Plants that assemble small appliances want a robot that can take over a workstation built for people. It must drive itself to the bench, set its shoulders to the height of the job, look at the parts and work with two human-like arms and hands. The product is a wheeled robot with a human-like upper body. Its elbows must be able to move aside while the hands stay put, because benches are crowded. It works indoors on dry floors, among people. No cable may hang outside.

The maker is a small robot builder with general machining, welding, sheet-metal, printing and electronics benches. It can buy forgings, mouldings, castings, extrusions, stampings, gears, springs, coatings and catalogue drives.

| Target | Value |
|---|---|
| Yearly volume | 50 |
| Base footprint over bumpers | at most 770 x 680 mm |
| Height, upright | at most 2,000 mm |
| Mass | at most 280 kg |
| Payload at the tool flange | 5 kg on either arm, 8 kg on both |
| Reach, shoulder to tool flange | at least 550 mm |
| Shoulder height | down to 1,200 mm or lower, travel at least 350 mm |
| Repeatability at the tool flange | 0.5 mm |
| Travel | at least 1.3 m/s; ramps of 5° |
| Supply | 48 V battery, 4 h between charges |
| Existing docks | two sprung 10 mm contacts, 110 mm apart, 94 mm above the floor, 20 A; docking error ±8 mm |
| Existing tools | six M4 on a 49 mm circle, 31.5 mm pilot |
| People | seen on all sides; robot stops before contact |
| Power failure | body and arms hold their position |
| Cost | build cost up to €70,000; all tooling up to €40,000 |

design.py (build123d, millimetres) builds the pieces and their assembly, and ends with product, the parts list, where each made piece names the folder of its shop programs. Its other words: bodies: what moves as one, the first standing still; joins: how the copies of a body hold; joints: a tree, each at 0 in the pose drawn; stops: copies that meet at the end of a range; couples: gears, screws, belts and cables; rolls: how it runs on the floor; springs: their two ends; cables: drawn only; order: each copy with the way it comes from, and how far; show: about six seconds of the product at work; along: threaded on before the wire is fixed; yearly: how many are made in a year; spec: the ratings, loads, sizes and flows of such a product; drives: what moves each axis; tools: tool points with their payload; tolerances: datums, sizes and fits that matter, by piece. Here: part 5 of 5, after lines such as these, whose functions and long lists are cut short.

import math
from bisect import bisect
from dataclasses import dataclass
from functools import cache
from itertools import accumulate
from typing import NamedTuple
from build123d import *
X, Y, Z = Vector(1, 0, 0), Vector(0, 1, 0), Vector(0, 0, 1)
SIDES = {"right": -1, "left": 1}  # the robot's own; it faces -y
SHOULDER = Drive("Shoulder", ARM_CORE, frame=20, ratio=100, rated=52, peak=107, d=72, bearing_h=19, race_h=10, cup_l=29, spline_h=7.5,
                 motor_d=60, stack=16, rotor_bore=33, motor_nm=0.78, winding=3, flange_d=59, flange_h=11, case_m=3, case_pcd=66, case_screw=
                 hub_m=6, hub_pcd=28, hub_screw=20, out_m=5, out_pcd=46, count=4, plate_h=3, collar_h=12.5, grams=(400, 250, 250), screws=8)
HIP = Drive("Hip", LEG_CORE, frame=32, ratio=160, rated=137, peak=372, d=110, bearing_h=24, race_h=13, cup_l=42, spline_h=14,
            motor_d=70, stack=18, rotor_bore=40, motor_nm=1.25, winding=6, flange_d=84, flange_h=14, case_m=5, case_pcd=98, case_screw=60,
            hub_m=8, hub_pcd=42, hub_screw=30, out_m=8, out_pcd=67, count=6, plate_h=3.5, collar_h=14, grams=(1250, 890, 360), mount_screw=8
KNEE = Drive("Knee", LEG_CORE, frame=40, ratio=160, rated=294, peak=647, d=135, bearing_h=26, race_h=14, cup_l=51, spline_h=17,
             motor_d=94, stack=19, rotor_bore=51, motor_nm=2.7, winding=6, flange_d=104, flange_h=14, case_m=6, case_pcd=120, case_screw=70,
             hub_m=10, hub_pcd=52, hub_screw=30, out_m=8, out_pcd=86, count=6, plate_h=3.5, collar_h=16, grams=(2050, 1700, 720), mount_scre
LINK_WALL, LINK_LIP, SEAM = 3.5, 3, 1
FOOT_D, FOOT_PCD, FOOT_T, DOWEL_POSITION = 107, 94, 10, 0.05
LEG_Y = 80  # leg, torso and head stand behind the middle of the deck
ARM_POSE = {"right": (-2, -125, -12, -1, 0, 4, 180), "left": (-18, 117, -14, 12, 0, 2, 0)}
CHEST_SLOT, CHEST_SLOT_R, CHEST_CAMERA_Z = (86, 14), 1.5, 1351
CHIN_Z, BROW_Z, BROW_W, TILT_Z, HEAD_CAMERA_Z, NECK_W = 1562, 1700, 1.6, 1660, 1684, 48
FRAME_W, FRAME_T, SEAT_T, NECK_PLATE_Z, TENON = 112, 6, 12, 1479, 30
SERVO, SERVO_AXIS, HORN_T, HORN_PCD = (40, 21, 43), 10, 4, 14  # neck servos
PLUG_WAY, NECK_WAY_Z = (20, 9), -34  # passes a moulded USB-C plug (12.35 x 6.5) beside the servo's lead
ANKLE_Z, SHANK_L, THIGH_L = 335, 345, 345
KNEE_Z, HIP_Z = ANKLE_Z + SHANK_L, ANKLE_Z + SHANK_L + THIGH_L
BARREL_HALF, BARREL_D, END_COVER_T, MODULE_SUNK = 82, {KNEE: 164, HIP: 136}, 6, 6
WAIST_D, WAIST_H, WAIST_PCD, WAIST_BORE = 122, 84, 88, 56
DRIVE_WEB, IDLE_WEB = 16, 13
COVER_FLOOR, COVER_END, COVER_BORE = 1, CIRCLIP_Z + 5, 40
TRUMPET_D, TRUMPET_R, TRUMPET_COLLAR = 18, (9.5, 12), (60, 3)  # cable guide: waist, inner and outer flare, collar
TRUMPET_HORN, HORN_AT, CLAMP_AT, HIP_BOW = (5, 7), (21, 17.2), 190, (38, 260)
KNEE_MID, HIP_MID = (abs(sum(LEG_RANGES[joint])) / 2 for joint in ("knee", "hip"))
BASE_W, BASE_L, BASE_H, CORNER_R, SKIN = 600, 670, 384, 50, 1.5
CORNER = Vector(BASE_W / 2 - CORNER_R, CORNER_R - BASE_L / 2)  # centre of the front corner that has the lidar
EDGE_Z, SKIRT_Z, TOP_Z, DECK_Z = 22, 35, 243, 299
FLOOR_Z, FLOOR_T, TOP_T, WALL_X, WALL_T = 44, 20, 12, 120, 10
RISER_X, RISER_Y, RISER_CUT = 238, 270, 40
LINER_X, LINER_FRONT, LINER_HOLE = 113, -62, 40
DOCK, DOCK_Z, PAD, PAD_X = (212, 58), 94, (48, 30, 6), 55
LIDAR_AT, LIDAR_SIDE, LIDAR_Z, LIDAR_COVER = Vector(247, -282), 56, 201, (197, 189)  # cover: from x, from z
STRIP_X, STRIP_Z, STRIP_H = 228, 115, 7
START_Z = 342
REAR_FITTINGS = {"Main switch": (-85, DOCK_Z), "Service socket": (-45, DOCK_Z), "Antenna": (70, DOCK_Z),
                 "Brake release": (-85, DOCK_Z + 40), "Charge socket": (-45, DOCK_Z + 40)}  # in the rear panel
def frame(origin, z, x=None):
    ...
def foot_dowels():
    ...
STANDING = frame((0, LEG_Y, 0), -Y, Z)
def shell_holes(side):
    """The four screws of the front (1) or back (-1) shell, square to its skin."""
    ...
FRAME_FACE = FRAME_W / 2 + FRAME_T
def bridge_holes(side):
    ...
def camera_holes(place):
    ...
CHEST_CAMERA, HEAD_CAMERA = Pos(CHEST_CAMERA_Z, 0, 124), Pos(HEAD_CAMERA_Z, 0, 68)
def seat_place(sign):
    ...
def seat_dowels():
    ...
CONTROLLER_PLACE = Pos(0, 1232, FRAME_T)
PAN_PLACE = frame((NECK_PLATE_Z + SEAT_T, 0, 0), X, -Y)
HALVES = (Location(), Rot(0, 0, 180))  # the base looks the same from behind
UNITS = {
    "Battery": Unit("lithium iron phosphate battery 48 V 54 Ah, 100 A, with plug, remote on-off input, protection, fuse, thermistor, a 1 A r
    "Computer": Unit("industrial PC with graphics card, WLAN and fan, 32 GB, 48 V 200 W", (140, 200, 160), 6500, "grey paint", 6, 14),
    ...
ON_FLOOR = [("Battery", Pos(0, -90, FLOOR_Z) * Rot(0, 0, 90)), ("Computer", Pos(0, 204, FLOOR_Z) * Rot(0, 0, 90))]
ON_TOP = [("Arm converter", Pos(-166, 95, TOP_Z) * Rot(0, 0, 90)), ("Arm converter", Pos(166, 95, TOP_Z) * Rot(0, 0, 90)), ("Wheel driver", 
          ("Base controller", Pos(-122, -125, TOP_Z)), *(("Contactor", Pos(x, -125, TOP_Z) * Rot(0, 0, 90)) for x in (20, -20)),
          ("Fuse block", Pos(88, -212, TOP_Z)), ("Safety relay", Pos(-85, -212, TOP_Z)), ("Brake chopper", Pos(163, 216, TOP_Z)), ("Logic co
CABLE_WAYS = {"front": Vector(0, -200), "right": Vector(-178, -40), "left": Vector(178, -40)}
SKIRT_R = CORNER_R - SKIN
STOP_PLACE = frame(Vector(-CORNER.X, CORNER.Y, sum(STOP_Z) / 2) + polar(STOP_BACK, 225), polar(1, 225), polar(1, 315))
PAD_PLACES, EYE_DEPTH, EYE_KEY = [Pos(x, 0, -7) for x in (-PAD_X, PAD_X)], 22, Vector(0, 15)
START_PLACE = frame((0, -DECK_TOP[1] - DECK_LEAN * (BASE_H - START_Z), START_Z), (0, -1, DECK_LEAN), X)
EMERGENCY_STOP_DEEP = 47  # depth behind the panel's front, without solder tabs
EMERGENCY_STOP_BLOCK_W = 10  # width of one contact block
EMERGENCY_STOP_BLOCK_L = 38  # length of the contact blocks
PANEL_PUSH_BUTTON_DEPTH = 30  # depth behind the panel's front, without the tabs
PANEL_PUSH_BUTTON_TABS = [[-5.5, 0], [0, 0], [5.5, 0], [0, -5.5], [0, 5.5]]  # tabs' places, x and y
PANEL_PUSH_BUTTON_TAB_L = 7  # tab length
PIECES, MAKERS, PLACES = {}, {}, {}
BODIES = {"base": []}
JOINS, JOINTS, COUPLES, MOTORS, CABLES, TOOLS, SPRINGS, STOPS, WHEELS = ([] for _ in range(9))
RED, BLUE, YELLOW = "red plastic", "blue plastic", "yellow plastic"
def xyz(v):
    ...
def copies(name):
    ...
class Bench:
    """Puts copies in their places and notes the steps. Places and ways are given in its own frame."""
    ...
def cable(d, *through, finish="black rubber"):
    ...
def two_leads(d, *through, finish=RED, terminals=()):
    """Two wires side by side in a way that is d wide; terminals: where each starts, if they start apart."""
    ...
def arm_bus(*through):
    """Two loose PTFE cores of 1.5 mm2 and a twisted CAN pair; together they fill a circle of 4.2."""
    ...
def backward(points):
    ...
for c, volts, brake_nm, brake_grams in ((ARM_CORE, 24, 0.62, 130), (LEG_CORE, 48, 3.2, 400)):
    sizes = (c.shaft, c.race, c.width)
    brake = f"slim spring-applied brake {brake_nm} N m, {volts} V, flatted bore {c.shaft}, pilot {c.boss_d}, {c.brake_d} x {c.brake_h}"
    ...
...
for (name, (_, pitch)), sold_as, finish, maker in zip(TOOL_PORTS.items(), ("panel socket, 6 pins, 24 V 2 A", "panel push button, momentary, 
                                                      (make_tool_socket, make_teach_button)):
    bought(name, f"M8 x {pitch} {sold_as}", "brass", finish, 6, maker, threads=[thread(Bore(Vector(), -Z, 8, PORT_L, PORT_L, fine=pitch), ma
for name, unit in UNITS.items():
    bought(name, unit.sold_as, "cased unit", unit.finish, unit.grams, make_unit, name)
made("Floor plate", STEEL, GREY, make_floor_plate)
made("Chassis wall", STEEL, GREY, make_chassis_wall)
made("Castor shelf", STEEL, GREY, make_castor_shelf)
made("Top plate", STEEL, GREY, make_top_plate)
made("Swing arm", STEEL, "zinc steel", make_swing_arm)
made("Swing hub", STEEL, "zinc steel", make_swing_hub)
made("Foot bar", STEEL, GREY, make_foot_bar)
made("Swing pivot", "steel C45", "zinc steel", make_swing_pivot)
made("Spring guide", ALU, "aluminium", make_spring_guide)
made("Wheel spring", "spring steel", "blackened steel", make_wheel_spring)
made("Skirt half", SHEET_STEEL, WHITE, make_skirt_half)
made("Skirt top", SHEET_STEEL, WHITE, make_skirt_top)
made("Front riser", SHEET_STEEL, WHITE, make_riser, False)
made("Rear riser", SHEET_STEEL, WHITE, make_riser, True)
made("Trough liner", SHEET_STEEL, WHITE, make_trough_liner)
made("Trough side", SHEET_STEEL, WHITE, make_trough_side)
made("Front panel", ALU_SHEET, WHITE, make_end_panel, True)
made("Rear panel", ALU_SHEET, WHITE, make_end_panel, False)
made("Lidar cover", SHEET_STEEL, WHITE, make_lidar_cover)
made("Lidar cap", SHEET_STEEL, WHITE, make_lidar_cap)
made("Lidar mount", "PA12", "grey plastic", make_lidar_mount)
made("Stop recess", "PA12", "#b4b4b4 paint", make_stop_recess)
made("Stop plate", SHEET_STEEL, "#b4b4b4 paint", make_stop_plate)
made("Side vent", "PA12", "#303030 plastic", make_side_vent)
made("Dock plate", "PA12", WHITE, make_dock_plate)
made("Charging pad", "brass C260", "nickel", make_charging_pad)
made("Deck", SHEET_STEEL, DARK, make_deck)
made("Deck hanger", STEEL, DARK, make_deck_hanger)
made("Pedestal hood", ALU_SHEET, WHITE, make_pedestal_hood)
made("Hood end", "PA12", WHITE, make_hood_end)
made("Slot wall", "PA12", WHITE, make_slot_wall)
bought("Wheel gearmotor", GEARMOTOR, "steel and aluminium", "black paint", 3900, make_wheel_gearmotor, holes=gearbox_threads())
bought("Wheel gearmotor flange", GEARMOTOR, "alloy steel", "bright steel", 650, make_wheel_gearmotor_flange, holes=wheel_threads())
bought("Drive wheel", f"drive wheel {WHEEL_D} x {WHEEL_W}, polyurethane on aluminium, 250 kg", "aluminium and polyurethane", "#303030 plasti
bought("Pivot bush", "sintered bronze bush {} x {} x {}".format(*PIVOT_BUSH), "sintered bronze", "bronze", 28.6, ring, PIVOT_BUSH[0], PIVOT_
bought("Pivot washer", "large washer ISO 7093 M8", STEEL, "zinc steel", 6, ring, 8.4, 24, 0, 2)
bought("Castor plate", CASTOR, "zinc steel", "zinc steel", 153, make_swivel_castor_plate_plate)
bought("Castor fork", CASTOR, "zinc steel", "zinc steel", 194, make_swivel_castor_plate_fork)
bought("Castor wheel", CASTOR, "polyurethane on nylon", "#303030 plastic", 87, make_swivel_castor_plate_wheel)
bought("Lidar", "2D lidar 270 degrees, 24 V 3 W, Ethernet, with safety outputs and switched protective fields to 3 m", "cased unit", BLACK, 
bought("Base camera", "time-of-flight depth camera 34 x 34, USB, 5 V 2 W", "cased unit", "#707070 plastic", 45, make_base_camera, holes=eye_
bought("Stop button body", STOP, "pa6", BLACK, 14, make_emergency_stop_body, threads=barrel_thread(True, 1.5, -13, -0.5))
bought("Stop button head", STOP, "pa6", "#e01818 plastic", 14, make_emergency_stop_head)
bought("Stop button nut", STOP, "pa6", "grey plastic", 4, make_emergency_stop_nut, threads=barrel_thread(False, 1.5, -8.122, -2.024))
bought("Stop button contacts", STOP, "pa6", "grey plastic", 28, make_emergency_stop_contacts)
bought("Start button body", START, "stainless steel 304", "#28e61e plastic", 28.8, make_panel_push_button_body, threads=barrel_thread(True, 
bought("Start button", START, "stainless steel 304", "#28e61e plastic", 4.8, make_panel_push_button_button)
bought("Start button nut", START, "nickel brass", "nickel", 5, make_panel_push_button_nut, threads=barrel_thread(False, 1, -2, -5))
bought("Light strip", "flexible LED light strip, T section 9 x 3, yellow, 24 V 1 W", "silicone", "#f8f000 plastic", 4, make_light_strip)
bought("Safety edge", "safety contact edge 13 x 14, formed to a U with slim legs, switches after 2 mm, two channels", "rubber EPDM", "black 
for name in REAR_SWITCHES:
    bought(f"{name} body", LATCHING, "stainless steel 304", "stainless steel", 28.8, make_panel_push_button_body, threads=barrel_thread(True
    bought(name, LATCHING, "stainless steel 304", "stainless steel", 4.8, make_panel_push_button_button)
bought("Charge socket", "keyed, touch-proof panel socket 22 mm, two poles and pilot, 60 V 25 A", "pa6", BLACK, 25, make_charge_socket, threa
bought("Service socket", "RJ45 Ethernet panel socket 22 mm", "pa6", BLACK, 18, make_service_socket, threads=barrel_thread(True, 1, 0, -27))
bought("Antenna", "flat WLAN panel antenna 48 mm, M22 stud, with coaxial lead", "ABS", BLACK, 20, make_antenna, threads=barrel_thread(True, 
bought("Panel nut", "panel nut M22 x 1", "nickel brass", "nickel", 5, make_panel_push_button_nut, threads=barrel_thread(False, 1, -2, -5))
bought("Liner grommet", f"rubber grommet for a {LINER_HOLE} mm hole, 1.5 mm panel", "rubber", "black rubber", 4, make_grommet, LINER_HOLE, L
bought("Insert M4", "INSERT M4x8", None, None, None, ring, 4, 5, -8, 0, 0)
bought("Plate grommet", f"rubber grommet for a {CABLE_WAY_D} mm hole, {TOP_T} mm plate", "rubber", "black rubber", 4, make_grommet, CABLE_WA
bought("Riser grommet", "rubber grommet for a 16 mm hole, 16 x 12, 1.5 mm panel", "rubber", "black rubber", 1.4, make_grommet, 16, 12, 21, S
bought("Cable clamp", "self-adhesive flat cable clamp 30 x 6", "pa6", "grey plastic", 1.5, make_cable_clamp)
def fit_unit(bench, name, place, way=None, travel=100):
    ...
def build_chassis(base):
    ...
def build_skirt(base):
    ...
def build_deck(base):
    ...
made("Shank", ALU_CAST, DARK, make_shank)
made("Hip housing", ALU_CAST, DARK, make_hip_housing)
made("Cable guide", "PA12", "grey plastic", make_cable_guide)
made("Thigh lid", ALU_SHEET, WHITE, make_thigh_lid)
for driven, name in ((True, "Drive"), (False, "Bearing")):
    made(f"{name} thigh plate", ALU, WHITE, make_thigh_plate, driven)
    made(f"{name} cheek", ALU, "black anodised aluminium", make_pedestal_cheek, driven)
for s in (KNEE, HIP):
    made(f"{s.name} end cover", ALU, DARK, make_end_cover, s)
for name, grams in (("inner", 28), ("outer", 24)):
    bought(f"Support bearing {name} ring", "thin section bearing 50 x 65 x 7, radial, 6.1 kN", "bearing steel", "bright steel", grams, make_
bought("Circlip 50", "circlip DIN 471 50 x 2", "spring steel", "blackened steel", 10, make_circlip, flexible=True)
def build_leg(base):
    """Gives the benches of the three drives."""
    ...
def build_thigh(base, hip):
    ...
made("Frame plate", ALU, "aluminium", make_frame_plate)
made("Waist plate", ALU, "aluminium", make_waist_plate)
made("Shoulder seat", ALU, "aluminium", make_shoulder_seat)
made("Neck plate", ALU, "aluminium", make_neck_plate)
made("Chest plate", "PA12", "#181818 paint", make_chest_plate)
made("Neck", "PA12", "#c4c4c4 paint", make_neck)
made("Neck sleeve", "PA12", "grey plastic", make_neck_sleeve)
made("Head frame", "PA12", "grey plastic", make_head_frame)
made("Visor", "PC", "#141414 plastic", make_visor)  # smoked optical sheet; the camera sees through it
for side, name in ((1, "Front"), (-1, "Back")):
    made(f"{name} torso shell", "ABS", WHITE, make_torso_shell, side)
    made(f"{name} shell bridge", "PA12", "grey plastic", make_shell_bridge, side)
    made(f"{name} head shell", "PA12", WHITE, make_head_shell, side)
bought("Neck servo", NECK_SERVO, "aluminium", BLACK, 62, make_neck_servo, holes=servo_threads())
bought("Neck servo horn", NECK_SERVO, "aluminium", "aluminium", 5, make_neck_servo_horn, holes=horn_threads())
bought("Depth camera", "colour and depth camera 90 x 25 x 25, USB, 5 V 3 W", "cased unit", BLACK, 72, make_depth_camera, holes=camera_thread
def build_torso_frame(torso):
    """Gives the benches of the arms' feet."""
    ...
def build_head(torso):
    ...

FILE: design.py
def build_torso_shells(torso):
    t = torso.at(STANDING)
    for side, name in ((-1, "Back"), (1, "Front")):
        bridge = t.aside()
        bridge.put(f"{name} shell bridge")
        if side > 0:
            bridge.put("Depth camera", CHEST_CAMERA)
            bridge.screws("ISO7380", 3, 8, camera_holes(CHEST_CAMERA))
        t.fit(bridge, f"{name.lower()} bridge", Z * side)
        t.screws("ISO7380", 5, 10, bridge_holes(side))
        shell = t.put(f"{name} torso shell", way=Z * side, travel=200)
        t.screws("TAPPING", 4.2, 16, shell_holes(side), "blackened steel")
    t.put("Chest plate", glue=shell)


# ---------------------------------------------------------------- wiring

class Lane(NamedTuple):
    """A cable of the leg's trunk: its place in the flat row, and in the round bundle that passes each joint's axis."""
    d: float
    across: float
    bundled: tuple


ARM_LANES = {"right": Lane(5.5, -11.5, (-4.7, -1.2)), "left": Lane(5.5, 11.7, (4.7, -1.2))}
ETHERNET, LEG_BUS, SAFEGUARD, LOGIC = Lane(4, -6.5, (-2.3, 3.3)), Lane(5.5, -1.5, (0, -4.4)), Lane(3, 3, (0, 0)), Lane(4, 6.7, (2.3, 3.3))
TRUNK_R = 16.5  # the tightest bend; the cables are of the kind made for robots' joints
WAIST_X = END_COVER_T - BARREL_HALF - (COVER_END + TRUMPET_COLLAR[1] - TRUMPET_R[1] - 0.5)


def terminal(name, u, v, way=Z, index=0):
    """A terminal on top of a unit in the base."""
    place = [place for unit, place in ON_FLOOR + ON_TOP if unit == name][index]
    return ROBOT.via(place.position + Vector(u, v, UNITS[name].size[2]), way)


def arch(a, b, z):
    """Two cable points, with the crown of the bow between them."""
    way = Vector(b[1][:2]) - Vector(a[1][:2])
    rise = min(30, 0.4 * way.length)
    return [a, *(ROBOT.via(Vector(*end[1][:2], z) + way.normalized() * step, way) for end, step in ((a, rise), (b, -rise))), b]


def up_through(name, u=0, v=0):
    return ROBOT.via(CABLE_WAYS[name] + Vector(u, v, TOP_Z - TOP_T / 2), Z)


def corner_lane(sign, end, k):
    """Under the top plate, from a front (-1) or rear (1) corner past the wheel's drive to the cable way."""
    side, z = "left" if sign > 0 else "right", 200 - 6 * k
    if end < 0:
        return [ROBOT.via((sign * 165, -190, z), Y), ROBOT.via((sign * (172 + 5 * k), -85, z), Y), up_through(side, sign * (5 * k - 6), -11)]
    return [ROBOT.via((sign * 232, 200, z), -Y), ROBOT.via((sign * 228, 10, z), -Y), up_through(side, sign * 11, 6 - 5 * k)]


def button_tabs(place, *which):
    return [ROBOT.at(place).via((*PANEL_PUSH_BUTTON_TABS[k], -PANEL_PUSH_BUTTON_DEPTH - PANEL_PUSH_BUTTON_TAB_L), -Z) for k in which]


def wire_rear_panel():
    via = ROBOT.via
    places = {name: frame((-x, BASE_L / 2 - 0.2, z), Y, -X) for name, (x, z) in REAR_FITTINGS.items()}
    for name, d, deep in (("Service socket", 4, 28), ("Antenna", 3, 14)):
        cable(d, *(ROBOT.at(places[name]).via(Z * -z, -Z) for z in (deep, 60.8)), finish=BLUE)
    x = places["Charge socket"].position.X
    cable(6, ROBOT.at(places["Charge socket"]).via(Z * -28, -Z), *(via((x, 284, z), Z) for z in (158, 194)), *(via((x, y, 217), -Y) for y in (261, 145)), via((x, 90, 202), -Y), finish=RED)

    def forward(name, x, z):
        """Beside the computer and over the battery."""
        return [via((x, 276, REAR_FITTINGS[name][1] + 21), (0, -1, 1)), via((x, 150, z), -Y), via((x - 15, -165, z), -Y)]

    def to_top(u, v, end, z):
        return [via((u + 16, CABLE_WAYS["front"].Y + v, 221), -X), *arch(up_through("front", u, v), end, z)]

    two_leads(3, *forward("Main switch", 116, 220), terminal("Battery", 101, -100, -Z), finish=YELLOW, terminals=button_tabs(places["Main switch"], 0, 1))
    feed, release, *told = button_tabs(places["Brake release"], 0, 1, 3, 4)
    cable(1.5, feed, *forward("Brake release", 112, 222), terminal("Battery", 94, -100, -Z), finish=RED)
    cable(1.5, release, *forward("Brake release", 109, 224), *to_top(8, -5, terminal("Wheel driver", -50, -35, -Z), 300), finish=RED)
    cable(1.5, terminal("Battery", 90, -118), via((78, -208, 222), -X), *to_top(8, -8, terminal("Wheel driver", -44, -35, -Z), 303), finish="black plastic")
    two_leads(3, *forward("Brake release", 105, 226), *to_top(0, -12, terminal("Safety relay", 44, 4, -Z), 340), finish=YELLOW, terminals=told)


def wire_base():
    via = ROBOT.via
    for u, finish in ((-5, RED), (5, "black rubber")):
        cable(7, *arch(terminal("Battery", u, -116), terminal("Fuse block", 10 - 3 * u, 0, -Z), 322 - 2 * u), finish=finish)
    for k in (0, 1):  # the two contactors lie in series; each has its coil pair and its feedback pair
        cable(7, *arch(terminal("Fuse block", -26 - 14 * k, 20), terminal("Contactor", 0, -18, -Z, k), 340), finish=RED)
        for v in (-4, 4):
            two_leads(3, *arch(terminal("Safety relay", 20 - 8 * k, 12 + v), terminal("Contactor", -12, v, -Z, k), 349 + v / 2 - 8 * k), finish=YELLOW)
    cable(7, terminal("Contactor", 6, 18), via((0, -107, 331), -X), terminal("Contactor", -6, 18, -Z, 1), finish=RED)
    for d, name, u, v, index, way, z in ((3, "Safety relay", 40, -12, 0, -45, 346), (3, "Base controller", 55, -35, 0, -22, 352), (5, "Arm converter", 20, -75, 1, 24, 340),
                                         (6, "Wheel driver", 20, -20, 0, 47, 315), (6, "Brake chopper", 0, 0, 0, 36, 350)):
        cable(d, *arch(terminal("Fuse block", way, -20), terminal(name, u, v, -Z, index), z), finish=RED)
    for d, way, x, z, y, end in ((5, 1, -146, 361, -10, terminal("Arm converter", 20, -75, -Z)), (3, -10, -183, 366, 180, terminal("Logic converter", -20, 0, -Z))):
        cable(d, *arch(terminal("Fuse block", way, -20), via((x, LINER_FRONT - 10, z), Y), z), via((x, y, z), Y), end, finish=RED)
    cable(3, *arch(terminal("Safety relay", 36, 16), terminal("Wheel driver", -60, -10, -Z), 355), finish=YELLOW)  # safe stop, and the safe speed that picks the scanners' field
    cable(3, *arch(terminal("Safety relay", -5, 18), terminal("Base controller", 30, -35, -Z), 345), finish=YELLOW)  # tells it of each stop
    cable(3, *arch(terminal("Base controller", 55, 35), terminal("Wheel driver", -60, 40, -Z), 318), finish=BLUE)
    for u, d, end, finish in ((5, 5, terminal("Fuse block", -12, 20, -Z), RED), (-5, 4, terminal("Base controller", 55, -15, -Z), BLUE)):
        cable(d, via((u, 134, 195), -Y), via((u, 80, 220), -Y), via((u, -174, 220), -Y), *arch(up_through("front", u, 8), end, 305), finish=finish)
    for side, sign in SIDES.items():
        for k, d in enumerate((6, 4)):  # windings and brake; encoder
            rise, end, z = up_through(side, sign * (8 * k - 8), 5), terminal("Wheel driver", 25 * sign - 15 + 12 * k, 25, -Z), 310 + 7 * k
            corner = via((-135, LINER_FRONT - 22, z), X)
            cable(d, via((sign * (170 + 8 * k), 60, 182), (0, -1, 1), f"{side} swing arm"), via((sign * (170 + 8 * k), -5, 208), -Y),
                  *(arch(rise, end, z) if sign > 0 else [*arch(rise, corner, z)[:2], corner, *arch(corner, end, z)[2:]]))
        cable(6, via((sign * PAD_X, 7 - BASE_L / 2, DOCK_Z), Y), via((sign * PAD_X, -270, DOCK_Z), Y), finish=RED if sign > 0 else "black rubber")
    for half, end in zip(HALVES, (-1, 1)):
        h = ROBOT.at(half)
        *lane, last = corner_lane(-end, end, 1)
        cable(4, h.via(LIDAR_AT + Z * LIDAR_Z, -Z), h.via(LIDAR_AT + Vector(-12, 22, 172), (-1, 2, 0)), *lane, *arch(last, terminal("Base controller", 12 * -end, 10, -Z), 314), finish=BLUE)
        *lane, last = corner_lane(-end, end, 0)
        two_leads(3, h.via(LIDAR_AT + Vector(5, 0, LIDAR_Z), -Z), h.via(LIDAR_AT + Vector(-7, 24, 178), (-1, 2, 0)), *lane,
                  *arch(last, terminal("Safety relay", 8 * end - 15, -12, -Z), 364), finish=YELLOW)
        for channel in (0, 1):  # each has a pair of its own
            *lane, last = corner_lane(end, end, 3 + channel / 2)
            two_leads(2, *(h.via((2.75 - BASE_W / 2, 4 * channel - 215, z), Z) for z in (SKIRT_Z - 0.3, FLOOR_Z + 15)), h.via((-255, 4 * channel - 222, 150), (1, 0, 1)), *lane,
                      *arch(last, terminal("Safety relay", -42, (5 * channel - 12) * end, -Z), 356 - 3 * channel), finish=YELLOW)
            *lane, last = corner_lane(end, end, channel)
            screws = [h.at(STOP_PLACE).via((side * (EMERGENCY_STOP_BLOCK_L / 2 - 1), (0.5 - channel) * EMERGENCY_STOP_BLOCK_W, -EMERGENCY_STOP_DEEP), -Z) for side in (1, -1)]
            two_leads(3, *lane, *arch(last, terminal("Safety relay", 8 * end - 15, 12 - 5 * channel, -Z), 369 - 9 * channel), finish=YELLOW, terminals=screws)
        for sign in SIDES.values():
            *lane, last = corner_lane(sign, end, 2)
            inward = Vector(-sign, -end).normalized()
            two_leads(2, via(Vector(sign * CORNER.X, -end * CORNER.Y, STRIP_Z) - inward * SKIRT_R, inward), *lane, *arch(last, terminal("Safety relay", 8 * sign + 3 * end - 25, 0, -Z), 374))
    for rise, tabs, finish in ((1.8, (0, 1), YELLOW), (-1.8, (3, 4), RED)):  # the start button's contact and its lamp
        two_leads(3, via((0, -RISER_Y, START_Z - 6 + rise), Y), via((-25, -235, 345 + rise), (-1, 0.6, 0)), terminal("Safety relay", 25 - 2 * rise, -10, -Z),
                  finish=finish, terminals=button_tabs(START_PLACE, *tabs))
    cable(3, via((0, EYE_DEPTH - BASE_L / 2, DOCK_Z), Y), via((10, -290, 125), Z), via((30, -290, 200), Z), via((30, -268, 220), Y), via((30, 80, 220), Y), via((30, 134, 195), Y))
    cable(3, via((0, BASE_L / 2 - EYE_DEPTH - SKIN, DOCK_Z), -Y), via((0, 274, DOCK_Z), -Y))


def leg_axis(z, on, angle=0):
    return ROBOT.at(Pos(0, LEG_Y, z) * Rot(angle, 0, 0), on)


def through_guide(z, on, lane, way, angle=0):
    return leg_axis(z, on, angle / 2).via((WAIST_X, *lane.bundled), way)


def barrel_way(lane):
    """From a cable guide of the shank round the drive's tail into the beam: x, distance from the axis, and lean."""
    return [(Vector(x, lane.across, out), lean) for x, out, lean in ((WAIST_X + TRUNK_R, TRUNK_R + 2, 0), (WAIST_X + TRUNK_R, 36, 0), (-52, 59, 1.2), (-38, 100, 0))]


def shank_way(lane):
    return [*(leg_axis(ANKLE_Z, "shank").via(at, (lean, 0, 1)) for at, lean in barrel_way(lane)),
            *(leg_axis(KNEE_Z, "shank").via((at.X, at.Y, -at.Z), (-lean, 0, 1)) for at, lean in barrel_way(lane)[::-1])]


def thigh_way(lane):
    """From guide to guide. The cables lie in a free bow on each side of the clamp, and the joints only bend these."""
    def horns(z, on, angle, outs):
        return [leg_axis(z, on, angle).via((WAIST_X - TRUNK_R, lane.across, out), Z) for out in outs]

    clamp_and_bow = [leg_axis(KNEE_Z, "thigh").via((-BARREL_HALF - SEAM - IDLE_WEB - 4.5, lane.across + aside, up), Z) for aside, up in ((0, CLAMP_AT - 8), (0, CLAMP_AT + 8), HIP_BOW)]
    return [through_guide(KNEE_Z, "shank", lane, -X, KNEE_MID), *horns(KNEE_Z, "shank", KNEE_MID, (TRUNK_R + 2, HORN_AT[0] + 3)), *clamp_and_bow,
            *horns(HIP_Z, "torso", HIP_MID, (-HORN_AT[0] - 3, -TRUNK_R - 2)), through_guide(HIP_Z, "torso", lane, X, HIP_MID)]


def trunk(lane):
    """From the ankle to the waist."""
    hip = ((WAIST_X + TRUNK_R + 3, 21, 0.15), (-57, 44, 1), (-36, 56, 2), (-12, WAIST_H, 0), (-12, WAIST_H + SEAT_T, 0))
    return [through_guide(ANKLE_Z, "shank", lane, X), *shank_way(lane), *thigh_way(lane), *(leg_axis(HIP_Z, "torso").via((x, lane.across, up), (lean, 0, 1)) for x, up, lean in hip)]


def controller_port(side, u, top, way=Z):
    """On the lower (-1) or upper (1) edge of the front (1) or back (-1) arm controller."""
    return TORSO.via((u, LEG_Y - side * (FRAME_FACE + 12), CONTROLLER_PLACE.position.Y + top * UNITS["Arm controller"].size[1] / 2), way)


def wire_leg_and_torso():
    ankle, knee, hip = LEG_DRIVES
    via, standing = TORSO.via, TORSO.at(STANDING)

    def to_ankle(start, lane):
        x, y, z = -150 - lane.across, Vector(start[1]).Y, ANKLE_Z - lane.across
        ahead, way = y < LINER_FRONT, math.copysign(1, LEG_Y - y)
        corner = ROBOT.via((x, LINER_FRONT + 10 if ahead else LEG_Y - 35 * way, z), Y * way)
        return [*arch(start, corner, z)[:2 + (start[1][0] > 0) if ahead else 1], corner, ROBOT.via((-LINER_X - 5, LEG_Y + lane.across, ANKLE_Z), X)]

    def into(side, u):
        return [via((u, LEG_Y - side * 50, 1152), (0, -side, 0.3)), controller_port(side, u, -1)]

    def out_of(side, u):
        return [controller_port(side, u, 1), via((u, LEG_Y - side * 58, 1298), Y * side)]

    for d, start, finish in ((5.5, terminal("Fuse block", 45, 20), RED), (2.5, terminal("Base controller", -20, 10), BLUE), (2.5, terminal("Safety relay", -32, 18), YELLOW)):
        cable(d, *to_ankle(start, LEG_BUS), through_guide(ANKLE_Z, "shank", LEG_BUS, X), *leg_plug(ankle, KNEE, 1), finish=finish)  # power, CAN and brake supply join in one sleeve
    cable(LEG_BUS.d, leg_plug(ankle, KNEE, -1)[0], *shank_way(LEG_BUS)[2:], *leg_plug(knee, KNEE, 1), finish=RED)
    cable(LEG_BUS.d, *leg_plug(knee, KNEE, -1), *thigh_way(LEG_BUS), *leg_plug(hip, HIP, 1), finish=RED)
    for lane, start, port, link, finish in ((ETHERNET, terminal("Base controller", -40, 30), 0, 20, BLUE), (LOGIC, terminal("Logic converter", 6, -8), 10, 28, RED),
                                            (SAFEGUARD, terminal("Safety relay", -38, 18), -10, -28, YELLOW)):  # each goes on from the front controller to the back one
        cable(lane.d, *to_ankle(start, lane), *trunk(lane), *into(1, port), finish=finish)
        cable(lane.d, *backward(into(1, link)), *into(-1, link), finish=finish)
    for arm, sign in SIDES.items():
        lane, start = ARM_LANES[arm], terminal("Arm converter", -20, -75, index=sign > 0)
        round_pedestal = [ROBOT.via((140, -20, 326), -Y), *(ROBOT.via((x, LINER_FRONT - 12, 326), -X) for x in (110, -110)), ROBOT.via((-159, -30, 326), Y)] * (sign > 0)
        cable(lane.d, start, *round_pedestal, *to_ankle(start, lane)[1:], *trunk(lane), *into(-sign, -20), finish=RED)
        arm_bus(*out_of(-sign, sign * 22), TORSO.at(seat_place(sign)).via((0, 0, 0), Z), pads(FEET[arm], SHOULDER, True, 1))
    up = [[via((u, LEG_Y + 32, z), Z) for z in (1340, NECK_PLATE_Z)] for u in (6, 2, -2)]
    cable(2, *out_of(-1, 6), *up[0], standing.at(PAN_PLACE).via((6, SERVO[1] / -2, 15), Y))
    post = [[standing.via((z, y, NECK_WAY_Z), X, "neck") for z in (1538, 1595)] for y in (-2, 2)]
    cable(2, *out_of(-1, 0), *up[1], *post[0], standing.via((TILT_Z - 18, -2, -SERVO[1] / 2), Z, "neck"))
    cable(3, *out_of(-1, -6), *up[2], *post[1], standing.via((TILT_Z, 2, -26), X, "neck"), standing.via((HEAD_CAMERA_Z, 0, 10), Z, "head"), standing.via(HEAD_CAMERA.position, Z, "head"))
    cable(3, *out_of(1, 0), via((0, LEG_Y - 30, 1325), Z), standing.via((CHEST_CAMERA_Z, 0, FRAME_W / 2), Z), standing.via(CHEST_CAMERA.position, Z))


# ---------------------------------------------------------------- the whole robot, from the floor up

ROBOT = Bench(Location(), "base")
TORSO = ROBOT.at(on="torso")
build_chassis(ROBOT)
LEG_DRIVES, HIP_GROUP = build_leg(ROBOT)
for name, place in ON_TOP:
    fit_unit(ROBOT, name, place)
build_skirt(ROBOT)
build_deck(ROBOT)
build_thigh(ROBOT, HIP_GROUP)
FEET = build_torso_frame(TORSO)
build_head(TORSO)
build_torso_shells(TORSO)
wire_base()
wire_rear_panel()
wire_leg_and_torso()



def arms(*angles):
    """Both arms alike, from the right arm's angles."""
    return {f"{side} arm {k + 1}": angle * -sign + 180 * (k == 6 and sign < 0) - ARM_POSE[side][k] for side, sign in SIDES.items() for k, angle in enumerate(angles)}


def grip(*angles):
    return {f"{side} {finger}": angle for side in SIDES for finger, angle in zip(("thumb swing", "thumb", "index", "middle", "ring", "little"), angles)}


def posture(seconds, roll=0, squat=0, bow=0, pan=0, tilt=0, arm=None, hand=(0,) * 6):
    limbs = arms(*arm) if arm else dict.fromkeys(arms(*[0] * 7), 0)
    return {"move": {"roll": roll, "ankle": -squat, "knee": 2 * squat, "hip": bow - squat, "head pan": pan, "head tilt": tilt, **limbs, **grip(*hand)}, "seconds": seconds}


READY, REACH_OUT, HAND_OVER = (-15, -120, -110, 70, 50, 5, 55), (45, -115, -100, 45, 85, 20, 40), (40, -115, -100, 65, 80, 25, 35)
OPEN, PINCH = (0, -24, -7, -9, -12, -16), (0, 8, 28, 26, 42, 45)
SHOW = [posture(2, roll=300, pan=35, arm=READY, hand=(60, 0, 0, 0, 0, 0)),
        posture(2, roll=300, squat=50, bow=15, tilt=25, arm=REACH_OUT, hand=OPEN),
        posture(0.8, roll=300, squat=50, bow=15, tilt=25, arm=REACH_OUT, hand=PINCH),
        posture(2, roll=300, bow=15, arm=HAND_OVER, hand=PINCH),
        posture(1.5)]

if __name__ == "__main__":
    assembly = Compound(children=[
        *copies("Floor plate"),  # Floor plate
        *copies("Chassis wall"),  # Chassis wall
        *copies("Foot bar"),  # Foot bar
        *copies("Castor shelf"),  # Castor shelf
        *copies("Castor plate"),  # Castor plate
        *copies("Castor fork"),  # Castor fork
        *copies("Castor wheel"),  # Castor wheel
        *copies("Cap screw M8x12"),  # Cap screw M8x12
        *copies("Top plate"),  # Top plate
        *copies("Swing arm"),  # Swing arm
        *copies("Swing hub"),  # Swing hub
        *copies("Pivot bush"),  # Pivot bush
        *copies("Wheel gearmotor"),  # Wheel gearmotor
        *copies("Wheel gearmotor flange"),  # Wheel gearmotor flange
        *copies("Cap screw M6x20"),  # Cap screw M6x20
        *copies("Drive wheel"),  # Drive wheel
        *copies("Swing pivot"),  # Swing pivot
        *copies("Cap screw M12x30"),  # Cap screw M12x30
        *copies("Pivot washer"),  # Pivot washer
        *copies("Cap screw M8x16"),  # Cap screw M8x16
        *copies("Wheel spring"),  # Wheel spring
        *copies("Spring guide"),  # Spring guide
        *copies("Countersunk screw M6x25"),  # Countersunk screw M6x25
        *copies("Plate grommet"),  # Plate grommet
        *copies("Battery"),  # Battery
        *copies("Computer"),  # Computer
        *copies("Cap screw M6x12"),  # Cap screw M6x12
        *copies("Lidar mount"),  # Lidar mount
        *copies("Insert M4"),  # Insert M4
        *copies("Lidar"),  # Lidar
        *copies("Button screw M3x8"),  # Button screw M3x8
        *copies("Countersunk screw M4x20"),  # Countersunk screw M4x20
        *copies("Safety edge"),  # Safety edge
        *copies("Shank"),  # Shank
        *copies("Dowel 8x24"),  # Dowel 8x24
        *copies("Hip housing"),  # Hip housing
        *copies("Dowel 8x20"),  # Dowel 8x20
        *copies("Knee motor housing"),  # Knee motor housing
        *copies("Bearing 6805 outer ring"),  # Bearing 6805 outer ring
        *copies("Bearing 6805 inner ring"),  # Bearing 6805 inner ring
        *copies("Knee stator"),  # Knee stator
        *copies("Knee rotor shaft"),  # Knee rotor shaft
        *copies("Knee rotor"),  # Knee rotor
        *copies("Leg tube bush"),  # Leg tube bush
        *copies("Knee motor plate"),  # Knee motor plate

        *copies("Knee circular spline"),  # Knee circular spline
        *copies("Knee flexspline"),  # Knee flexspline
        *copies("Knee wave generator"),  # Knee wave generator
        *copies("Knee gear housing"),  # Knee gear housing
        *copies("Knee output bearing outer ring"),  # Knee output bearing outer ring
        *copies("Knee output bearing inner ring"),  # Knee output bearing inner ring
        *copies("Knee lip seal"),  # Knee lip seal
        *copies("Cap screw M6x70"),  # Cap screw M6x70
        *copies("Knee output flange"),  # Knee output flange
        *copies("Cap screw M10x30"),  # Cap screw M10x30
        *copies("Knee cable tube"),  # Knee cable tube
        *copies("Leg brake body"),  # Leg brake body
        *copies("Leg brake disc"),  # Leg brake disc
        *copies("Cap screw M3x25"),  # Cap screw M3x25
        *copies("Leg rotor encoder ring"),  # Leg rotor encoder ring
        *copies("Leg output encoder ring"),  # Leg output encoder ring
        *copies("Standoff M3x7"),  # Standoff M3x7
        *copies("Leg driver board"),  # Leg driver board
        *copies("Cap screw M3x6"),  # Cap screw M3x6
        *copies("Cap screw M6x90"),  # Cap screw M6x90
        *copies("Knee end cover"),  # Knee end cover
        *copies("Countersunk screw M5x16"),  # Countersunk screw M5x16
        *copies("Hip motor housing"),  # Hip motor housing
        *copies("Hip stator"),  # Hip stator
        *copies("Hip rotor shaft"),  # Hip rotor shaft
        *copies("Hip rotor"),  # Hip rotor
        *copies("Hip motor plate"),  # Hip motor plate
        *copies("Hip circular spline"),  # Hip circular spline
        *copies("Hip flexspline"),  # Hip flexspline
        *copies("Hip wave generator"),  # Hip wave generator
        *copies("Hip gear housing"),  # Hip gear housing
        *copies("Hip output bearing outer ring"),  # Hip output bearing outer ring
        *copies("Hip output bearing inner ring"),  # Hip output bearing inner ring
        *copies("Hip lip seal"),  # Hip lip seal
        *copies("Cap screw M5x60"),  # Cap screw M5x60
        *copies("Hip output flange"),  # Hip output flange
        *copies("Cap screw M8x30"),  # Cap screw M8x30
        *copies("Hip cable tube"),  # Hip cable tube
        *copies("Cap screw M5x80"),  # Cap screw M5x80
        *copies("Hip end cover"),  # Hip end cover
        *copies("Drive cheek"),  # Drive cheek
        *copies("Dowel 6x35"),  # Dowel 6x35
        *copies("Cap screw M10x35"),  # Cap screw M10x35
        *copies("Cap screw M8x25"),  # Cap screw M8x25
        *copies("Bearing cheek"),  # Bearing cheek
        *copies("Support bearing outer ring"),  # Support bearing outer ring
        *copies("Support bearing inner ring"),  # Support bearing inner ring
        *copies("Circlip 50"),  # Circlip 50
        *copies("Cable guide"),  # Cable guide
        *copies("Arm converter"),  # Arm converter
        *copies("Cap screw M4x8"),  # Cap screw M4x8
        *copies("Wheel driver"),  # Wheel driver
        *copies("Base controller"),  # Base controller
        *copies("Contactor"),  # Contactor
        *copies("Fuse block"),  # Fuse block
        *copies("Safety relay"),  # Safety relay
        *copies("Brake chopper"),  # Brake chopper
        *copies("Logic converter"),  # Logic converter
        *copies("Skirt top"),  # Skirt top
        *copies("Front riser"),  # Front riser
        *copies("Rear riser"),  # Rear riser
        *copies("Trough liner"),  # Trough liner
        *copies("Trough side"),  # Trough side
        *copies("Riser grommet"),  # Riser grommet
        *copies("Liner grommet"),  # Liner grommet
        *copies("Skirt half"),  # Skirt half
        *copies("Stop recess"),  # Stop recess
        *copies("Stop plate"),  # Stop plate
        *copies("Tapping screw 2.2x6.5"),  # Tapping screw 2.2x6.5
        *copies("Stop button body"),  # Stop button body
        *copies("Stop button head"),  # Stop button head
        *copies("Stop button nut"),  # Stop button nut
        *copies("Stop button contacts"),  # Stop button contacts
        *copies("Button screw M4x10"),  # Button screw M4x10
        *copies("Lidar cover"),  # Lidar cover
        *copies("Tapping screw 2.9x9.5"),  # Tapping screw 2.9x9.5
        *copies("Lidar cap"),  # Lidar cap
        *copies("Light strip"),  # Light strip
        *copies("Side vent"),  # Side vent
        *copies("Front panel"),  # Front panel
        *copies("Dock plate"),  # Dock plate
        *copies("Charging pad"),  # Charging pad
        *copies("Tapping screw 2.9x13"),  # Tapping screw 2.9x13
        *copies("Base camera"),  # Base camera
        *copies("Rear panel"),  # Rear panel
        *copies("Main switch body"),  # Main switch body
        *copies("Main switch"),  # Main switch
        *copies("Panel nut"),  # Panel nut
        *copies("Service socket"),  # Service socket
        *copies("Antenna"),  # Antenna
        *copies("Brake release body"),  # Brake release body
        *copies("Brake release"),  # Brake release
        *copies("Charge socket"),  # Charge socket
        *copies("Deck"),  # Deck
        *copies("Deck hanger"),  # Deck hanger
        *copies("Start button body"),  # Start button body
        *copies("Start button"),  # Start button
        *copies("Start button nut"),  # Start button nut
        *copies("Pedestal hood"),  # Pedestal hood
        *copies("Slot wall"),  # Slot wall
        *copies("Hood end"),  # Hood end
        *copies("Tapping screw 4.2x16"),  # Tapping screw 4.2x16
        *copies("Button screw M5x10"),  # Button screw M5x10
        *copies("Drive thigh plate"),  # Drive thigh plate
        *copies("Cap screw M8x20"),  # Cap screw M8x20
        *copies("Bearing thigh plate"),  # Bearing thigh plate
        *copies("Cable clamp"),  # Cable clamp
        *copies("Thigh lid"),  # Thigh lid
        *copies("Countersunk screw M3x8"),  # Countersunk screw M3x8
        *copies("Waist plate"),  # Waist plate
        *copies("Frame plate"),  # Frame plate
        *copies("Arm controller"),  # Arm controller
        *copies("Arm foot"),  # Arm foot
        *copies("Dowel 5x20"),  # Dowel 5x20
        *copies("Shoulder motor housing"),  # Shoulder motor housing
        *copies("Bearing 6801 outer ring"),  # Bearing 6801 outer ring
        *copies("Bearing 6801 inner ring"),  # Bearing 6801 inner ring
        *copies("Shoulder stator"),  # Shoulder stator
        *copies("Shoulder rotor shaft"),  # Shoulder rotor shaft
        *copies("Shoulder rotor"),  # Shoulder rotor
        *copies("Arm tube bush"),  # Arm tube bush
        *copies("Shoulder motor plate"),  # Shoulder motor plate
        *copies("Shoulder circular spline"),  # Shoulder circular spline
        *copies("Shoulder flexspline"),  # Shoulder flexspline
        *copies("Shoulder wave generator"),  # Shoulder wave generator
        *copies("Shoulder gear housing"),  # Shoulder gear housing
        *copies("Shoulder output bearing outer ring"),  # Shoulder output bearing outer ring
        *copies("Shoulder output bearing inner ring"),  # Shoulder output bearing inner ring
        *copies("Shoulder lip seal"),  # Shoulder lip seal
        *copies("Cap screw M3x50"),  # Cap screw M3x50
        *copies("Shoulder output flange"),  # Shoulder output flange
        *copies("Dowel 5x12"),  # Dowel 5x12
        *copies("Shoulder cable tube"),  # Shoulder cable tube
        *copies("Arm brake body"),  # Arm brake body
        *copies("Arm brake disc"),  # Arm brake disc
        *copies("Cap screw M2.5x18"),  # Cap screw M2.5x18
        *copies("Arm rotor encoder ring"),  # Arm rotor encoder ring
        *copies("Arm output encoder ring"),  # Arm output encoder ring
        *copies("Cable grip"),  # Cable grip
        *copies("Cable bush"),  # Cable bush
        *copies("Standoff M2.5x7"),  # Standoff M2.5x7
        *copies("Arm driver board"),  # Arm driver board
        *copies("Cap screw M2.5x6"),  # Cap screw M2.5x6
        *copies("Board grommet"),  # Board grommet
        *copies("Shoulder yoke"),  # Shoulder yoke
        *copies("Shoulder screw band"),  # Shoulder screw band
        *copies("Upper arm"),  # Upper arm
        *copies("Elbow motor housing"),  # Elbow motor housing
        *copies("Elbow stator"),  # Elbow stator
        *copies("Elbow rotor shaft"),  # Elbow rotor shaft
        *copies("Elbow rotor"),  # Elbow rotor
        *copies("Elbow motor plate"),  # Elbow motor plate
        *copies("Elbow circular spline"),  # Elbow circular spline
        *copies("Elbow flexspline"),  # Elbow flexspline
        *copies("Elbow wave generator"),  # Elbow wave generator
        *copies("Elbow gear housing"),  # Elbow gear housing
        *copies("Elbow output bearing outer ring"),  # Elbow output bearing outer ring
        *copies("Elbow output bearing inner ring"),  # Elbow output bearing inner ring
        *copies("Elbow lip seal"),  # Elbow lip seal
        *copies("Cap screw M3x45"),  # Cap screw M3x45
        *copies("Elbow output flange"),  # Elbow output flange
        *copies("Cap screw M5x20"),  # Cap screw M5x20
        *copies("Dowel 4x12"),  # Dowel 4x12
        *copies("Elbow cable tube"),  # Elbow cable tube
        *copies("Elbow screw band"),  # Elbow screw band
        *copies("Bus plug"),  # Bus plug
        *copies("Shoulder cap"),  # Shoulder cap
        *copies("Cap screw M5x12"),  # Cap screw M5x12
        *copies("Shoulder yoke cap"),  # Shoulder yoke cap
        *copies("Elbow yoke"),  # Elbow yoke
        *copies("Forearm"),  # Forearm
        *copies("Wrist motor housing"),  # Wrist motor housing
        *copies("Wrist stator"),  # Wrist stator
        *copies("Wrist rotor shaft"),  # Wrist rotor shaft
        *copies("Wrist rotor"),  # Wrist rotor
        *copies("Wrist motor plate"),  # Wrist motor plate
        *copies("Wrist circular spline"),  # Wrist circular spline
        *copies("Wrist flexspline"),  # Wrist flexspline
        *copies("Wrist wave generator"),  # Wrist wave generator
        *copies("Wrist gear housing"),  # Wrist gear housing
        *copies("Wrist output bearing outer ring"),  # Wrist output bearing outer ring
        *copies("Wrist output bearing inner ring"),  # Wrist output bearing inner ring
        *copies("Wrist lip seal"),  # Wrist lip seal
        *copies("Cap screw M3x40"),  # Cap screw M3x40
        *copies("Wrist output flange"),  # Wrist output flange
        *copies("Cap screw M4x20"),  # Cap screw M4x20
        *copies("Dowel 3x12"),  # Dowel 3x12
        *copies("Wrist cable tube"),  # Wrist cable tube
        *copies("Standoff M2.5x10"),  # Standoff M2.5x10
        *copies("Wrist screw band"),  # Wrist screw band
        *copies("Elbow cap"),  # Elbow cap
        *copies("Cap screw M4x12"),  # Cap screw M4x12
        *copies("Elbow yoke cap"),  # Elbow yoke cap
        *copies("Wrist yoke"),  # Wrist yoke
        *copies("Wrist link"),  # Wrist link
        *copies("Wrist cap"),  # Wrist cap
        *copies("Cap screw M3x12"),  # Cap screw M3x12
        *copies("Wrist yoke cap"),  # Wrist yoke cap
        *copies("Tool flange"),  # Tool flange
        *copies("Tool socket"),  # Tool socket
        *copies("Teach button"),  # Teach button
        *copies("Wrist adapter"),  # Wrist adapter
        *copies("Dowel 2x16"),  # Dowel 2x16
        *copies("Countersunk screw M4x12"),  # Countersunk screw M4x12
        *copies("Right palm"),  # Right palm
        *copies("Thumb sleeve"),  # Thumb sleeve
        *copies("Middle axle"),  # Middle axle
        *copies("Thumb bone"),  # Thumb bone
        *copies("Thumb tip"),  # Thumb tip
        *copies("Finger servo"),  # Finger servo
        *copies("Finger servo shaft"),  # Finger servo shaft
        *copies("Knuckle pulley"),  # Knuckle pulley
        *copies("Thumb phalanx"),  # Thumb phalanx
        *copies("Thumb phalanx cover"),  # Thumb phalanx cover
        *copies("Cap screw M2x8"),  # Cap screw M2x8
        *copies("Cap screw M2x5"),  # Cap screw M2x5
        *copies("Thumb ball"),  # Thumb ball
        *copies("Thumb spindle"),  # Thumb spindle
        *copies("Thumb motor"),  # Thumb motor
        *copies("Thumb motor shaft"),  # Thumb motor shaft
        *copies("Set screw M3x6"),  # Set screw M3x6
        *copies("Hand board"),  # Hand board
        *copies("Finger bone"),  # Finger bone
        *copies("Finger tip"),  # Finger tip
        *copies("Finger phalanx"),  # Finger phalanx
        *copies("Finger phalanx cover"),  # Finger phalanx cover
        *copies("Hand back"),  # Hand back
        *copies("Countersunk screw M3x10"),  # Countersunk screw M3x10
        *copies("Shoulder seat"),  # Shoulder seat
        *copies("Left palm"),  # Left palm
        *copies("Neck plate"),  # Neck plate
        *copies("Neck servo"),  # Neck servo
        *copies("Neck servo horn"),  # Neck servo horn
        *copies("Cap screw M3x16"),  # Cap screw M3x16
        *copies("Neck sleeve"),  # Neck sleeve
        *copies("Tapping screw 2.9x19"),  # Tapping screw 2.9x19
        *copies("Neck"),  # Neck
        *copies("Head frame"),  # Head frame
        *copies("Depth camera"),  # Depth camera
        *copies("Back head shell"),  # Back head shell
        *copies("Front head shell"),  # Front head shell
        *copies("Visor"),  # Visor
        *copies("Tapping screw 2.9x16"),  # Tapping screw 2.9x16
        *copies("Back shell bridge"),  # Back shell bridge
        *copies("Back torso shell"),  # Back torso shell
        *copies("Tapping screw 4.2x16 black"),  # Tapping screw 4.2x16 black
        *copies("Front shell bridge"),  # Front shell bridge
        *copies("Front torso shell"),  # Front torso shell
        *copies("Chest plate"),  # Chest plate
    ])

product = {
    "name": "Wheeled two-arm robot with folding leg",
    "yearly": 50,
    "pieces": {name: PIECES[name] for name in PLACES},
    "bodies": BODIES,
    "joins": JOINS,
    "joints": JOINTS,
    "couples": COUPLES,
    "stops": STOPS,
    "springs": SPRINGS,
    "drives": MOTORS,
    "tools": TOOLS,
    "rolls": {"along": [0, -1, 0], "wheels": WHEELS},
    # Rails; the main switch works the battery's on-off input, and so cuts all but the reserve
    #   48 V control, 12 A: battery (100 A, 15 cells, charged to 53.3 V) > fuse block > computer, base controller, safety relay, logic converter; 1.5 mm2 pairs
    #   48 V charge, 20 A: the two pads, leads soldered on, or a cable in the rear panel's socket > the battery's charge ports
    #   48 V reserve, 1 A: battery > brake release > the wheel driver's release input, which opens both wheel brakes with the robot off or flat; its second pole bars a start
    #   48 V drives, 100 A: fuse block > two contactors in series > the block's switched ways; 16 mm2. The brake chopper (55 V) on a switched way takes what wheels and leg return
    #   48 V leg brakes, 1 A: a delayed output of the safety relay > the signal plug of each leg driver board
    #   24 V arms, 25 A each: switched way > arm converter > 2.5 mm2 pair up the leg > the arm controller's power input
    #   24 V logic, 5 A, not switched: logic converter > 0.75 mm2 pair up the leg > both arm controllers' logic inputs; they make 12 V for the neck and 5 V for the cameras from it
    #   24 V tool, 2 A each: the fuse on the last joint's board > 0.22 mm2 > hand board (JST PH, 2 A) and tool socket
    #   24 V sensors, 2 A: base controller > lidars; safety relay > light strips and the start button's lamp
    # Loads
    #   wheel motors (25 A peak) and their brakes: wheel driver, 6 mm cables; their encoders: 4 mm cables
    #   ankle, knee, hip (11 A in the windings, 24 A for a moment): the leg driver board of each, on a 2.5 mm2 pair (lying XT60 sockets) from a switched way of 20 A; CAN and brake supply on lying JST PH
    #   arm joints (11 A in the windings, 22 A for a moment): the arm driver board of each, on the bus (1.5 mm2, XT30, fused 20 A slow) from the arm controller through the hollow shafts
    #   in every joint: windings and brake are soldered to its board (red and blue leads); an optical chip reads the rotor's code wheel, and a magnetic one the output's ring
    #   finger servos and thumb motor (12 V and CAN, four cores each, 1.8 A in all): hand board; teach button: two plated holes of the last joint's board
    #   neck servos, head and chest cameras: arm controllers; base cameras, antenna and service socket: computer
    #   blue: Ethernet from the base controller to computer, lidars and arm controllers, and CAN to the wheel driver and the leg; the hip's free socket takes the terminating plug
    # Stop circuit (yellow)
    #   stop buttons and safety edges (a pair for each of their two channels), both lidars' safety outputs, the contactors' mirror contacts and the start button end at the safety relay
    #   protective stop, by a lidar or an edge: the relay's safeguard outputs go straight to the wheel driver and both arm controllers. The wheels stop on the driver's own monitored
    #     ramp of 1 m/s2, or of 0.5 from 1 m/s or less; the arms stop and hold their load under power, and report their standstill; the leg stops and its brakes close. The contactors stay shut
    #   emergency stop, by a button or when a ramp or standstill is not kept: the same stop, then at standstill (2.5 s at most, at once on a failed ramp) the contactors open
    #     and the brakes of wheels (1.8 m/s2), leg and arm joints 1 to 4 close; joints 5 to 7 sink slowly on their shorted windings. Controllers, cameras and neck stay on
    #   the rear castors would lift at 3.1 m/s2, and at 2.2 with both arms loaded and straight ahead
    #   the lidars' field follows the safe speed: 2.2 m at 1.5 m/s (0.15 s of response 0.23, ramp 1.13, hands ahead 0.39, allowances 0.45) and down to 0.5 m/s, 1.2 m from there down (0.08 + 0.25 + 0.39 + 0.45 = 1.17)
    #   downhill the robot drives forwards at 1 m/s at most, where ramp and field suit the slope without a signal for it (0.15 + 1 + 0.39 + 0.45 = 1.99 of the 2.2 m); whenever the leg moves, the field behind is at least 1 m
    #   the edges guard docking, which is done at 0.05 m/s with that field muted
    "cables": CABLES,
    # Cheeks and waist plate are lined up first, and their dowel holes then reamed in place. Any arm fits any seat: their dowel holes come from one hardened jig
    "tolerances": {"together": [["Drive cheek", "Top plate"], ["Bearing cheek", "Top plate"], ["Waist plate", "Hip housing"]],
                   **{name: {"features": [{"at": xyz(h.at + h.along * (h.depth / 2)), "d": h.d, "position": DOWEL_POSITION} for h in holes]}
                      for name, holes in (("Shoulder seat", seat_dowels()), ("Arm foot", foot_dowels()))}},
    "order": ROBOT.steps,
    "show": SHOW,
    "spec": {"grams": 250000, "size": [None, BASE_L, 1800], "volts": 48},
}
